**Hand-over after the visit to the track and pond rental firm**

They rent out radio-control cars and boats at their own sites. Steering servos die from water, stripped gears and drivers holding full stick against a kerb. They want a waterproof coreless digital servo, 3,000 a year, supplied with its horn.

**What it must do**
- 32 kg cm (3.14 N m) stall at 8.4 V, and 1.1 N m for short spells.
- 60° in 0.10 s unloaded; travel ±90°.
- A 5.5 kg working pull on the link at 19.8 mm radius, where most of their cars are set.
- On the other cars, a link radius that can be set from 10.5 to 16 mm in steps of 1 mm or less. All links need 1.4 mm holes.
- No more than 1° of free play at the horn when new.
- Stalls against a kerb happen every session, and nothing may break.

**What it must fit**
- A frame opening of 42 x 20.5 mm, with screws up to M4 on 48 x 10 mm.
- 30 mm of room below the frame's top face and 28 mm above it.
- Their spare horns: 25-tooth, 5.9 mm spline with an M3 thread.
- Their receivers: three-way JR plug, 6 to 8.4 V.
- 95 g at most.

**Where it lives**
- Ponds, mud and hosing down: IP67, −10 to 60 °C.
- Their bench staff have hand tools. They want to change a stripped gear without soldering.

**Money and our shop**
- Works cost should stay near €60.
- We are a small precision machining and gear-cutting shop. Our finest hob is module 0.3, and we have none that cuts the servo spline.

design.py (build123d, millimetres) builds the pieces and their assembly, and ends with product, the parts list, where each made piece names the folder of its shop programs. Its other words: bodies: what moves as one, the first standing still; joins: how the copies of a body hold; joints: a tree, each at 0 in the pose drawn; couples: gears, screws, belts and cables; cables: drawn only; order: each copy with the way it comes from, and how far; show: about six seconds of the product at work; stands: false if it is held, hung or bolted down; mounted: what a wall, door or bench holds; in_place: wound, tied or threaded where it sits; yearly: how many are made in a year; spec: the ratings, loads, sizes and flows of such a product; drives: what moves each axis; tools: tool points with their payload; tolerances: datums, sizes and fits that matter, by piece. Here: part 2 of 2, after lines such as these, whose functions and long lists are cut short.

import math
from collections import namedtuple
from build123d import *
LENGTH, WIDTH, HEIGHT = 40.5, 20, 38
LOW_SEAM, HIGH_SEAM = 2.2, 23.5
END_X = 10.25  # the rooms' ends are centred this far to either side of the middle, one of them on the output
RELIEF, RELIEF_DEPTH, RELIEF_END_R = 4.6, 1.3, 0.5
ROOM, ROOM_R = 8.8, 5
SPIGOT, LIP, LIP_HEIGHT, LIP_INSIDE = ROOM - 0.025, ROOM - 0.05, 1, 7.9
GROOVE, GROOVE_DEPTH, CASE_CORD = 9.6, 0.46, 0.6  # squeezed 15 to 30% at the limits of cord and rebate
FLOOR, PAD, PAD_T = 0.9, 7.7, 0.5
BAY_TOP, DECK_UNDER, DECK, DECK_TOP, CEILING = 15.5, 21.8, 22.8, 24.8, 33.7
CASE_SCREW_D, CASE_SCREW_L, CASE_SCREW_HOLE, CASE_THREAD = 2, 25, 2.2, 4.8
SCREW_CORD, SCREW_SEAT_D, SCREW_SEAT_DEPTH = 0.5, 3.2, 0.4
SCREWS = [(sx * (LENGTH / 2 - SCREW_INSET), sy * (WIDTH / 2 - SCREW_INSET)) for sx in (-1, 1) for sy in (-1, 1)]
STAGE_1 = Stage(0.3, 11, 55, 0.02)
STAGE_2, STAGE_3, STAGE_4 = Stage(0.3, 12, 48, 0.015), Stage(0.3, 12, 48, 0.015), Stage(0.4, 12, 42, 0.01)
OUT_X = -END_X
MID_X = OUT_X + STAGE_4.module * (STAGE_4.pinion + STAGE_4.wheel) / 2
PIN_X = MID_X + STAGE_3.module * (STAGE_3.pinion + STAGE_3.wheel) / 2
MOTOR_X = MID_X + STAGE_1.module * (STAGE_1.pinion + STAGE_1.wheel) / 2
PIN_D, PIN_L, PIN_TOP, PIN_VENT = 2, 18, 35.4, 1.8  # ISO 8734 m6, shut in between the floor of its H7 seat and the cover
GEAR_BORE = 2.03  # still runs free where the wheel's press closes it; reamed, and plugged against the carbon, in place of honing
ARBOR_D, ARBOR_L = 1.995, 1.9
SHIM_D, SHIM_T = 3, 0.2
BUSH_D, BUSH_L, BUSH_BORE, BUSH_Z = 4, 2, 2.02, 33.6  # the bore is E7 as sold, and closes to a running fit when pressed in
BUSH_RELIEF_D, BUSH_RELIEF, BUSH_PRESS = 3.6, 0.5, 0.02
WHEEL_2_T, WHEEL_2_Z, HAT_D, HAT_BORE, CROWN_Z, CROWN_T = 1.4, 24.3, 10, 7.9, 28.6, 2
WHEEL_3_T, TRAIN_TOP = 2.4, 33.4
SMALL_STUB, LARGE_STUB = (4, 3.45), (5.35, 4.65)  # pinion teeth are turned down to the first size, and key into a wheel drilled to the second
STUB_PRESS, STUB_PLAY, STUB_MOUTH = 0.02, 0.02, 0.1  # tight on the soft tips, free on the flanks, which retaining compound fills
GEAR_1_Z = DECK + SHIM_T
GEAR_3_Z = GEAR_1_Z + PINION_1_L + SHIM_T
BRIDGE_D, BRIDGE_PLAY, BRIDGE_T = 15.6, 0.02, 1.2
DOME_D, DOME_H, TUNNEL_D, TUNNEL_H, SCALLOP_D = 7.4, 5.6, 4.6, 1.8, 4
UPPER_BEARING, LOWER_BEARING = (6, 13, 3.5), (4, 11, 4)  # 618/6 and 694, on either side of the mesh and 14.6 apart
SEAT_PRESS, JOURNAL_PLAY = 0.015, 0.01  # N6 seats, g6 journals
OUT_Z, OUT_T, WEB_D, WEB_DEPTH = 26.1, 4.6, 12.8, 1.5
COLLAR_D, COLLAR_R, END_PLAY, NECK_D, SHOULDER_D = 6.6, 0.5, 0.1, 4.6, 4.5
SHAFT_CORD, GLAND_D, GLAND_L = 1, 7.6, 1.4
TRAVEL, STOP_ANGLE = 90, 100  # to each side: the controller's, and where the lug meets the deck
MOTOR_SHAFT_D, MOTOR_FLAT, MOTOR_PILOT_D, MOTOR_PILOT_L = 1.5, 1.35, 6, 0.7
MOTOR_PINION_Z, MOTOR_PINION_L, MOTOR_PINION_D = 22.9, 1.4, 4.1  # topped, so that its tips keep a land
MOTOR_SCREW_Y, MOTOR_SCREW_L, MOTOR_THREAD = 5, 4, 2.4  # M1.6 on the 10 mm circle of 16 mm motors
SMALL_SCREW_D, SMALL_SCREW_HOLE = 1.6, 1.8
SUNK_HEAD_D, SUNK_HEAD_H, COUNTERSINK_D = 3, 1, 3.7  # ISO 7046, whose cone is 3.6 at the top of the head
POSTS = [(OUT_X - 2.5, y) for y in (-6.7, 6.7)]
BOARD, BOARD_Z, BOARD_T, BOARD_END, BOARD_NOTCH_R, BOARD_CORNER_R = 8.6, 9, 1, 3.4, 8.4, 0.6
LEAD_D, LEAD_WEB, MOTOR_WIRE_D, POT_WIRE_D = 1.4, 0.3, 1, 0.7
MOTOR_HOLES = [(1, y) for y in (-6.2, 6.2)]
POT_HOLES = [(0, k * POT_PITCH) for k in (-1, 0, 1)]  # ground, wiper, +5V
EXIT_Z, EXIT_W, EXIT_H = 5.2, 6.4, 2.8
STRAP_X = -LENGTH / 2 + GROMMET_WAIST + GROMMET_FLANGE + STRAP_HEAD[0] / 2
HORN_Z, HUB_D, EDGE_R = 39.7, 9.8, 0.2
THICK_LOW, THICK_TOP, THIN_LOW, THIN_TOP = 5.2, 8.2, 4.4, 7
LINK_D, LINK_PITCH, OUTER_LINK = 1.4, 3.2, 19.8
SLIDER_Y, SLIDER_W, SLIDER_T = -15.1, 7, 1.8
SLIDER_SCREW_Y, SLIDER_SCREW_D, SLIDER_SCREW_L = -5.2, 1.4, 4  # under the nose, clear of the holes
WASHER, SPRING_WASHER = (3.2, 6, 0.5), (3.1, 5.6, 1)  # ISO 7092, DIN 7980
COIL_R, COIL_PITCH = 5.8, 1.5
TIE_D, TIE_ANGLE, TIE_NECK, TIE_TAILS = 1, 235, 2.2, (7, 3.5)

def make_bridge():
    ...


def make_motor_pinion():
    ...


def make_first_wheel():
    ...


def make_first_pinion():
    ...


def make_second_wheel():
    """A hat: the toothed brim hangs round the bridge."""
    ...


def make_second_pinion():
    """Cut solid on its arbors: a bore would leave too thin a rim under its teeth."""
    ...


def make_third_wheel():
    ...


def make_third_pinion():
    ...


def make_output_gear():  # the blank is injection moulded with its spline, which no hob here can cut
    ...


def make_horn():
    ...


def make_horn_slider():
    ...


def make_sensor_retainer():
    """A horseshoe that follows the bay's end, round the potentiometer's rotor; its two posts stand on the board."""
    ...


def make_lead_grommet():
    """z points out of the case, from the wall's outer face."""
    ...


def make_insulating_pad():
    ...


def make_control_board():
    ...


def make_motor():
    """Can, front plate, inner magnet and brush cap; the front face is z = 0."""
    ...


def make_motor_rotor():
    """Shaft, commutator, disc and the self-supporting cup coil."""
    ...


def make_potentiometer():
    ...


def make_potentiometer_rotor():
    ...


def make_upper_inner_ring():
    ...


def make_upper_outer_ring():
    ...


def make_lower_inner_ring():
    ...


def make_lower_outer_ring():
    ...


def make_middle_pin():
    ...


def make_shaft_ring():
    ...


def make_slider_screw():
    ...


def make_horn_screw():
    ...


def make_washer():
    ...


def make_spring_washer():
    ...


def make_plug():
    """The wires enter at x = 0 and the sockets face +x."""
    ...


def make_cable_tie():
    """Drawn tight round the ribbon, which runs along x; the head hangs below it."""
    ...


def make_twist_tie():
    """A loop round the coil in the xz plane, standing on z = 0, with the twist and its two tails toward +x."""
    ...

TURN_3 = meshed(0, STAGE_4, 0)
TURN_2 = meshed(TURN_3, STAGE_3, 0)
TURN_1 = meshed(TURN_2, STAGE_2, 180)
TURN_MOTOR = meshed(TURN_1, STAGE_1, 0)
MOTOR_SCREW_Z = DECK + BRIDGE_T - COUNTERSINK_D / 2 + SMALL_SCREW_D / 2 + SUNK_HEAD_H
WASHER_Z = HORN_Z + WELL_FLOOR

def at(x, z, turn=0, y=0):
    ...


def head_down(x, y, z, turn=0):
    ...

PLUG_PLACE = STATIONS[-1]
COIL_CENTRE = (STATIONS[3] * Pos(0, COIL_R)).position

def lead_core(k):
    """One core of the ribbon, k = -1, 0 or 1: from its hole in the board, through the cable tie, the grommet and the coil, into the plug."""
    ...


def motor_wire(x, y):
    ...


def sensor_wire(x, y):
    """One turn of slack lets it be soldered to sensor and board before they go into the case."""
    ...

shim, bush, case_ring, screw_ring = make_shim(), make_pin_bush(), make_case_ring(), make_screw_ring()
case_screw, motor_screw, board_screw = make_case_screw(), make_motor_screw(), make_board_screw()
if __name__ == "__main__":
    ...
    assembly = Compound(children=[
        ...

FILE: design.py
        *[at(x, RELIEF_DEPTH + SCREW_SEAT_DEPTH / 2, y=y) * screw_ring for x, y in SCREWS],  # Screw O-ring
        *[head_down(x, y, RELIEF_DEPTH) * case_screw for x, y in SCREWS],  # Case screw
        at(0, FLOOR) * make_insulating_pad(),  # Insulating pad-1
        at(MOTOR_X, DECK_UNDER) * make_motor(),  # Motor-1
        at(MOTOR_X, DECK_UNDER, TURN_MOTOR) * make_motor_rotor(),  # Motor rotor-1
        at(MOTOR_X, MOTOR_PINION_Z, TURN_MOTOR) * make_motor_pinion(),  # Motor pinion-1
        at(PIN_X, DECK) * make_bridge(),  # Bridge-1
        *[at(MOTOR_X, MOTOR_SCREW_Z, y=y) * motor_screw for y in (-MOTOR_SCREW_Y, MOTOR_SCREW_Y)],  # Motor screw
        at(MID_X, PIN_TOP - PIN_L) * make_middle_pin(),  # Middle pin-1
        *[at(x, z) * bush for x, z in ((MID_X, BUSH_Z), (PIN_X, BUSH_Z), (PIN_X, CROWN_Z - BUSH_L))],  # Pin bush
        *[at(MID_X, z - SHIM_T) * shim for z in (GEAR_1_Z, GEAR_3_Z)],  # Shim
        at(MID_X, GEAR_1_Z, TURN_1) * make_first_wheel(),  # First wheel-1
        at(MID_X, GEAR_1_Z, TURN_1) * make_first_pinion(),  # First pinion-1
        at(PIN_X, WHEEL_2_Z, TURN_2) * make_second_wheel(),  # Second wheel-1
        at(PIN_X, CROWN_Z, TURN_2) * make_second_pinion(),  # Second pinion-1
        head_down(MID_X, 0, TRAIN_TOP, TURN_3) * make_third_wheel(),  # Third wheel-1
        head_down(MID_X, 0, TRAIN_TOP, TURN_3) * make_third_pinion(),  # Third pinion-1
        at(OUT_X, 0) * make_output_gear(),  # Output gear-1
        at(OUT_X, DECK - LOWER_BEARING[2]) * make_lower_inner_ring(),  # Lower bearing inner ring-1
        at(OUT_X, DECK - LOWER_BEARING[2]) * make_lower_outer_ring(),  # Lower bearing outer ring-1
        at(OUT_X, CEILING) * make_upper_inner_ring(),  # Upper bearing inner ring-1
        at(OUT_X, CEILING) * make_upper_outer_ring(),  # Upper bearing outer ring-1
        at(OUT_X, CEILING + UPPER_BEARING[2] + GLAND_L - SHAFT_CORD / 2) * make_shaft_ring(),  # Shaft O-ring-1
        at(OUT_X, BAY_TOP) * make_potentiometer(),  # Potentiometer-1
        at(OUT_X, BAY_TOP) * make_potentiometer_rotor(),  # Potentiometer rotor-1
        Location() * make_sensor_retainer(),  # Sensor retainer-1
        at(0, BOARD_Z) * make_control_board(),  # Control board-1
        *[head_down(x, y, BOARD_Z) * board_screw for x, y in POSTS],  # Board screw
        Plane((-LENGTH / 2, 0, EXIT_Z), (0, 1, 0), (-1, 0, 0)).location * make_lead_grommet(),  # Lead grommet-1
        at(STRAP_X, EXIT_Z) * make_cable_tie(),  # Cable tie-1
        PLUG_PLACE * make_plug(),  # Plug-1
        at(COIL_CENTRE.X, 0, TIE_ANGLE, COIL_CENTRE.Y) * Pos(COIL_R, 0) * make_twist_tie(),  # Twist tie-1
        at(OUT_X, HORN_Z) * make_horn(),  # Horn-1
        at(OUT_X, HORN_Z + THICK_TOP, y=SLIDER_Y) * make_horn_slider(),  # Horn slider-1
        head_down(OUT_X, SLIDER_Y + SLIDER_SCREW_Y, HORN_Z + THICK_LOW) * make_slider_screw(),  # Slider screw-1
        at(OUT_X, WASHER_Z) * make_washer(),  # Washer-1
        at(OUT_X, WASHER_Z + WASHER[2]) * make_spring_washer(),  # Spring washer-1
        at(OUT_X, WASHER_Z + WASHER[2] + SPRING_WASHER[2]) * make_horn_screw(),  # Horn screw-1
    ])


def made(folder, material, finish, **more):
    return {"folder": folder, "material": material, "finish": finish, **more}


def bought(name, material, finish, grams, **more):
    return {"bought": name, "material": material, "finish": finish, "grams": grams, **more}


def thread(male, d, pitch, start, end):
    return {"male": male, "d": d, "pitch": pitch, "from": list(start), "to": list(end)}


def hinge(name, x, **more):
    return {"name": name, "type": "hinge", "on": "case", "moves": name, "at": [x, 0, OUT_Z], "axis": [0, 0, 1], **more}


def mesh(follows, drive, stage, *between):
    return {"follows": follows, "drive": drive, "ratio": -stage.wheel / stage.pinion, "between": list(between)}


def put(way, travel, *copies):
    return {"put": list(copies), "from": list(way), "travel": travel}


def group(name, first, *steps):
    return {"group": name, "steps": [{"put": first}, *steps]}


def copies(name, count):
    return [f"{name}-{n + 1}" for n in range(count)]


def drawing(datums, *features):
    return {"general": "ISO 2768-mK", "datums": [list(point) for point in datums], "features": list(features)}


def round_fit(x, z, d, size, y=0, **more):
    return {"at": [x, y, z], "d": d, "size": size, **more}


def faces(band, *points):
    return [{"at": list(point), "place": band} for point in points]


def walls(band, half, z):
    """The four straight walls of an octagon."""
    return faces(band, (-END_X - half, 0, z), (END_X + half, 0, z), (END_X, -half, z), (END_X, half, z))


ABOVE, BELOW = (0, 0, 1), (0, 0, -1)
ALUMINIUM, HORN_ALLOY, BRASS, GEAR_STEEL, NYLON = "aluminium 6061-T6", "aluminium 7075-T6", "brass C360", "case-hardening steel 16MnCr5", "PA6-GF30"
MOTOR_NAME = "coreless DC motor 16 x 19, flatted shaft 1.5, 8.4 V, 1.4 ohm, 29000 rpm, stall 15.2 mN m at 5.7 A, 155 C coil, suppressed"
POT_NAME = "hollow-shaft servo potentiometer 5k linear, 220 deg, for a flatted shaft 4 x 3.5"
UPPER_NAME, LOWER_NAME = "ball bearing 618/6, open, 6 x 13 x 3.5, C0 440 N", "ball bearing 694, open, 4 x 11 x 4, C0 350 N"
SEAT_BAND, JOURNAL_BAND, CENTRES, FINE_FACE = [-0.005, 0.005], [-0.006, 0.002], 0.02, 0.012
BORE_BAND, STUB_BAND, SOCKET_BAND = [-0.004, 0.014], [-0.011, 0.011], [-0.014, 0.014]  # after hardening
LAND_Y, REBATE_Y = (WIDTH / 2 + GROOVE) / 2, (GROOVE + ROOM) / 2

product = {
    "name": "MC-32 HV waterproof coreless digital servo",
    "yearly": 3000,
    "pieces": {
        "Top cover": made("top_cover", ALUMINIUM, "#2b2b2d anodised aluminium"),
        "Middle case": made("middle_case", ALUMINIUM, "#e0323c anodised aluminium"),
        "Bottom cover": made("bottom_cover", ALUMINIUM, "#2b2b2d anodised aluminium"),
        "Bridge": made("bridge", ALUMINIUM, "aluminium"),
        "Motor pinion": made("motor_pinion", BRASS, "brass"),
        "First wheel": made("first_wheel", GEAR_STEEL, "steel"),
        "First pinion": made("first_pinion", GEAR_STEEL, "steel"),
        "Second wheel": made("second_wheel", GEAR_STEEL, "steel"),
        "Second pinion": made("second_pinion", GEAR_STEEL, "steel"),
        "Third wheel": made("third_wheel", GEAR_STEEL, "steel"),
        "Third pinion": made("third_pinion", GEAR_STEEL, "steel"),
        "Output gear": made("output_gear", GEAR_STEEL, "nickel"),
        "Horn": made("horn", HORN_ALLOY, "#2b2b2d anodised aluminium"),
        "Horn slider": made("horn_slider", HORN_ALLOY, "#2b2b2d anodised aluminium"),
        "Sensor retainer": made("sensor_retainer", NYLON, "#303032 plastic"),
        "Lead grommet": made("lead_grommet", "rubber NBR", "black rubber"),
        "Insulating pad": made("insulating_pad", "silicone", "grey rubber"),
        "Control board": made("control_board", "FR4", "green"),
        "Motor": bought(MOTOR_NAME, "steel", "nickel", 14, threads=[thread(False, SMALL_SCREW_D, 0.35, (0, y, 0), (0, y, -MOTOR_THREAD)) for y in (-MOTOR_SCREW_Y, MOTOR_SCREW_Y)]),
        "Motor rotor": bought(MOTOR_NAME, "copper coil on a steel shaft", "copper", 2.2),
        "Potentiometer": bought(POT_NAME, "PBT-GF30", "#2050a0 plastic", 0.35),
        "Potentiometer rotor": bought(POT_NAME, "PBT-GF30", "white plastic", 0.07),
        "Upper bearing inner ring": bought(UPPER_NAME, "bearing steel", "steel", 0.6),
        "Upper bearing outer ring": bought(UPPER_NAME, "bearing steel", "steel", 1.3),
        "Lower bearing inner ring": bought(LOWER_NAME, "bearing steel", "steel", 0.5),
        "Lower bearing outer ring": bought(LOWER_NAME, "bearing steel", "steel", 1.2),
        "Middle pin": bought("hardened dowel pin 2 m6 x 18, ISO 8734, steel", "hardened steel, 60 HRC", "ground steel", 0.44),
        "Pin bush": bought("solid bronze bush 2 E7 x 4 x 2, CuSn8", "phosphor bronze", "bronze", 0.17),
        "Shim": bought("shim washer 2 x 3 x 0.2, hardened steel", "spring steel", "steel", 0.006),
        "Case O-ring": bought("precision O-ring 30.5 x 0.6, cord within 0.03, NBR 70", "rubber NBR", "black rubber", 0.04),
        "Shaft O-ring": {"bought": "ORING 6x1"},
        "Screw O-ring": {"bought": "ORING 2x0.5"},
        "Case screw": bought("low pan head screw M2 x 25, head 3.8 x 1.1, cross recess, black stainless A2, thread lock", "stainless steel 304", "blackened steel", 0.69,
                             threads=[thread(True, CASE_SCREW_D, 0.4, (0, 0, -18), (0, 0, -CASE_SCREW_L))]),
        "Motor screw": bought("countersunk screw M1.6 x 4, ISO 7046, thread lock", "steel", "zinc steel", 0.08,
                              threads=[thread(True, SMALL_SCREW_D, 0.35, (0, 0, -SUNK_HEAD_H), (0, 0, -MOTOR_SCREW_L))]),
        "Board screw": {"bought": "ISO7045 M1.6x10"},  # set with thread lock
        "Slider screw": bought("low pan head screw M1.4 x 4, head 2.5 x 0.5, stainless A2, thread lock", "stainless steel 304", "stainless", 0.06,
                               threads=[thread(True, SLIDER_SCREW_D, 0.3, (0, 0, 0), (0, 0, -SLIDER_SCREW_L))]),
        "Horn screw": {"bought": "ISO7380 M3x10", "finish": "dark grey zinc flake"},
        "Washer": bought("small washer M3, ISO 7092, 3.2 x 6 x 0.5", "stainless steel 304", "blackened steel", 0.08),
        "Spring washer": bought("spring lock washer M3, DIN 7980, square section, 3.1 x 5.6 x 1", "stainless spring steel", "blackened steel", 0.13),
        "Plug": bought("heavy-duty JR servo plug, 3 gold-plated crimp sockets, 2.54 mm pitch, 3.5 A, 6 A peak", "PA6", "black plastic", 0.5),
        "Cable tie": bought("miniature cable tie 2.3 x 70, cut flush, 80 N", "PA66", "black plastic", 0.1),
        "Twist tie": bought("twist tie, plastic-coated wire 1 x 45", "PVC on steel wire", "black plastic", 0.1, flexible=True),
    },
    "bodies": {
        "case": ["Middle case-1"],
        "output": ["Output gear-1", "Lower bearing inner ring-1", "Upper bearing inner ring-1", "Potentiometer rotor-1",
                   "Horn-1", "Horn slider-1", "Slider screw-1", "Washer-1", "Spring washer-1", "Horn screw-1"],
        "third gear": ["Third pinion-1", "Third wheel-1"],
        "second gear": ["Second pinion-1", "Second wheel-1"],
        "first gear": ["First pinion-1", "First wheel-1"],
        "rotor": ["Motor rotor-1", "Motor pinion-1"],
    },
    # The bearings' inner rings are push fits on the shaft, so that the cover and the output gear lift off
    "joins": [
        *[[f"{n} pinion-1", f"{n} wheel-1", "press"] for n in ("First", "Second", "Third")],
        ["Motor rotor-1", "Motor pinion-1", "glue"],  # the flat drives, and retaining compound keeps it on
        *[[bush, "Top cover-1", "press"] for bush in copies("Pin bush", 2)],
        ["Pin bush-3", "Bridge-1", "press"],
        ["Upper bearing outer ring-1", "Top cover-1", "press"],
        ["Lower bearing outer ring-1", "Middle case-1", "press"],
        ["Potentiometer rotor-1", "Output gear-1", "press"],
        ["Potentiometer-1", "Middle case-1", "glue"],  # a bead of neutral silicone takes up its play, and a knife cuts it for a repair
    ],
    "joints": [hinge("output", OUT_X, range=[-TRAVEL, TRAVEL]), hinge("third gear", MID_X), hinge("second gear", PIN_X), hinge("first gear", MID_X), hinge("rotor", MOTOR_X)],
    "couples": [
        mesh("third gear", "output", STAGE_4, "Third pinion-1", "Output gear-1"),
        mesh("second gear", "third gear", STAGE_3, "Second pinion-1", "Third wheel-1"),
        mesh("first gear", "second gear", STAGE_2, "First pinion-1", "Second wheel-1"),
        mesh("rotor", "first gear", STAGE_1, "Motor pinion-1", "First wheel-1"),
    ],
    # 15.2 mN m x 280 x 0.81 is 3.4 N m at stall, and 3.2 with poor grease; 29,000 rpm / 280 is 0.10 s for 60 degrees, unloaded
    "drives": [{"joint": "output", "by": ["Motor-1", "Motor rotor-1"], "rated": 1.1, "peak": 3.14, "speed": 600}],
    "tools": [{"on": "Horn-1", "at": [OUT_X, OUTER_LINK, HORN_Z + THIN_TOP], "payload_kg": 5.5}],  # the link's working pull of 54 N, given as a weight
    # Rails: VBAT, 6 to 8.4 V from the receiver through the plug and J1, 1.9 A at rated torque and limited to 5.7 A by shunt R1; +5V from regulator U2, 15 mA.
    # Motor: H-bridge Q1 to Q4, 12 A, through J2 and two 24 AWG wires; both low sides on brake it. Thermistor R2 reads its can.
    # Potentiometer: +5V, U1's ADC and ground, through J3 and three 30 AWG wires.
    # Command pulse: the lead's third 22 AWG core, through J1 to U1. No holding brake, fan or stop button: removing the supply ends the drive.
    "cables": [
        *[{"d": LEAD_D, "finish": "black plastic", "through": lead_core(k)} for k in (-1, 0, 1)],
        *[{"d": MOTOR_WIRE_D, "finish": colour, "through": motor_wire(*hole)} for hole, colour in zip(MOTOR_HOLES, ("red plastic", "blue plastic"))],
        *[{"d": POT_WIRE_D, "finish": colour, "through": sensor_wire(*hole)} for hole, colour in zip(POT_HOLES, ("green plastic", "yellow plastic", "red plastic"))],
    ],
    "order": [
        {"put": ["Middle case-1"]},
        put(ABOVE, 8, "Lower bearing outer ring-1", "Lower bearing inner ring-1"),
        put(ABOVE, 12, "Middle pin-1"),
        group("motor", ["Motor-1", "Motor rotor-1"], put(ABOVE, 4, "Motor pinion-1")),
        put(BELOW, 25, "@motor"),
        put(ABOVE, 15, "Shim-1"),
        group("first gear", ["First wheel-1"], put(ABOVE, 4, "First pinion-1")),
        put(ABOVE, 15, "@first gear"),
        group("bridge", ["Bridge-1"], put(ABOVE, 5, "Pin bush-3")),
        put(ABOVE, 15, "@bridge"),
        put(ABOVE, 18, *copies("Motor screw", 2)),
        put(ABOVE, 12, "Shim-2"),
        group("second gear", ["Second wheel-1"], put(ABOVE, 6, "Second pinion-1")),
        put(ABOVE, 14, "@second gear"),
        put(ABOVE, 22, "Output gear-1"),
        group("third gear", ["Third wheel-1"], put(BELOW, 4, "Third pinion-1")),
        put(ABOVE, 19, "@third gear"),  # then the train is greased
        put(ABOVE, 22, "Case O-ring-2"),
        group("top cover", ["Top cover-1"], put(BELOW, 17, "Shaft O-ring-1"), put(BELOW, 16, "Upper bearing outer ring-1", "Upper bearing inner ring-1"),
              put(BELOW, 15, *copies("Pin bush", 2))),
        put(ABOVE, 23, "@top cover"),
        put(BELOW, 18, "Potentiometer-1", "Potentiometer rotor-1"),  # the flat clocks it; its three wires already join it to the board
        put(BELOW, 15, "Sensor retainer-1"),
        put(BELOW, 12, "Control board-1"),
        put(BELOW, 20, *copies("Board screw", 2)),
        put((-1, 0, 0), 12, "Lead grommet-1"),  # with the lead in it; lead and motor wires are now soldered from the open side
        {"put": ["Cable tie-1"], "in_place": "tied"},
        group("bottom cover", ["Bottom cover-1"], put(ABOVE, 4, "Insulating pad-1"), put(ABOVE, 3, "Case O-ring-1"), put(BELOW, 3, *copies("Screw O-ring", 4))),
        put(BELOW, 5, "@bottom cover"),
        put(BELOW, 29, *copies("Case screw", 4)),
        group("horn", ["Horn-1"], put(ABOVE, 5, "Horn slider-1"), put(BELOW, 10, "Slider screw-1")),
        put(ABOVE, 7, "@horn"),
        put(ABOVE, 3, "Washer-1"),
        put(ABOVE, 3, "Spring washer-1"),
        put(ABOVE, 12, "Horn screw-1"),
        put((-1, 0, 0), 10, "Plug-1"),  # it comes crimped on the lead
        {"put": ["Twist tie-1"], "in_place": "tied"},
    ],
    "show": [
        {"move": {"output": TRAVEL}, "seconds": 1.2},
        {"move": {"output": -TRAVEL}, "seconds": 1.8},
        {"move": {"output": 30}, "seconds": 1},
        {"move": {"output": -30}, "seconds": 0.8},
        {"move": {"output": 0}, "seconds": 0.8},
    ],
    # Each case piece has its seats and its spigot or room cut in one set-up
    "tolerances": {
        "Middle case": drawing(
            [(0, LAND_Y, HIGH_SEAM), (OUT_X, 0, DECK - 2), (MID_X, 0, DECK - 2)],
            round_fit(OUT_X, DECK - 2, LOWER_BEARING[1] - SEAT_PRESS, SEAT_BAND), round_fit(MID_X, DECK - 2, PIN_D, "H7", position=CENTRES),
            round_fit(PIN_X, DECK + 0.5, BRIDGE_D, "H7", position=0.03), round_fit(MOTOR_X, DECK - 0.4, MOTOR_PILOT_D, "H7", position=CENTRES),
            *walls(FINE_FACE, SPIGOT, HIGH_SEAM + 0.7), *faces(FINE_FACE, (0, LAND_Y, LOW_SEAM), (0, REBATE_Y, LOW_SEAM + GROOVE_DEPTH)),
            *faces(0.02, (MID_X, 4, DECK), (OUT_X, 5, DECK - LOWER_BEARING[2]))),
        "Top cover": drawing(
            [(0, LAND_Y, HIGH_SEAM), (OUT_X, 0, CEILING + 2), (MID_X, 0, CEILING + 1)],
            round_fit(OUT_X, CEILING + 2, UPPER_BEARING[1] - SEAT_PRESS, SEAT_BAND, ra=0.8),
            *[round_fit(x, CEILING + 1, BUSH_D - BUSH_PRESS, "H7", position=CENTRES) for x in (MID_X, PIN_X)],
            *walls(FINE_FACE, ROOM, HIGH_SEAM + 0.7), *faces(0.02, (0, REBATE_Y, HIGH_SEAM + GROOVE_DEPTH), (OUT_X, 6, CEILING + UPPER_BEARING[2]))),
        "Bottom cover": drawing([(0, LAND_Y, LOW_SEAM)], *walls(0.02, LIP, LOW_SEAM + 0.3)),
        "Bridge": drawing(
            [(5, 0, 0), (0, 0, DOME_H - 1)],
            round_fit(0, DOME_H - 1, BUSH_D - BUSH_PRESS, "H7"), round_fit(0, BRIDGE_T - 0.4, BRIDGE_D - BRIDGE_PLAY, "js7", position=CENTRES)),
        "Output gear": drawing(
            [(0, SHOULDER_D / 2 - 0.1, DECK), (0, 0, CEILING + 2)],
            round_fit(0, CEILING + 2, UPPER_BEARING[0] - JOURNAL_PLAY, JOURNAL_BAND, ra=0.4),
            round_fit(0, DECK - 2, LOWER_BEARING[0] - JOURNAL_PLAY, JOURNAL_BAND, position=CENTRES / 2),
            *faces(0.04, (0, COLLAR_D / 2 - 0.1, CEILING - END_PLAY))),
        **{name: drawing([(GEAR_BORE / 2 + 0.4, 0, 0)], round_fit(0, 1.5, GEAR_BORE, BORE_BAND), round_fit(0, 0.5, stub[0], STUB_BAND))
           for name, stub in (("First pinion", SMALL_STUB), ("Third pinion", LARGE_STUB))},
        "Second pinion": drawing([(ARBOR_D / 2 + 0.3, 0, 0)], *[round_fit(0, z, ARBOR_D, "js6", ra=0.4) for z in (-1, TRAIN_TOP - CROWN_Z + 1)],
                                 round_fit(0, 0.5, SMALL_STUB[0], STUB_BAND)),
        **{name: drawing([(stub[1] / 2 + 1, 0, z)], round_fit(0, z + 0.5, stub[0] - STUB_PRESS, SOCKET_BAND))
           for name, stub, z in (("First wheel", SMALL_STUB, 0), ("Second wheel", SMALL_STUB, CROWN_Z - WHEEL_2_Z), ("Third wheel", LARGE_STUB, 0))},
    },
    "stands": False,
    "mounted": ["Top cover-1"],
    "spec": {
        "grams": 87,
        "volts": 8.4, "watts": 16,  # at rated torque, a short-time rating as on all such servos: U1 lowers the current as coil and can warm up, and never lets go
        "ip": 67,
        "celsius": [-10, 60],
        "loads": [{"joint": "output", "newton_metres": 3.14}],
    },
}
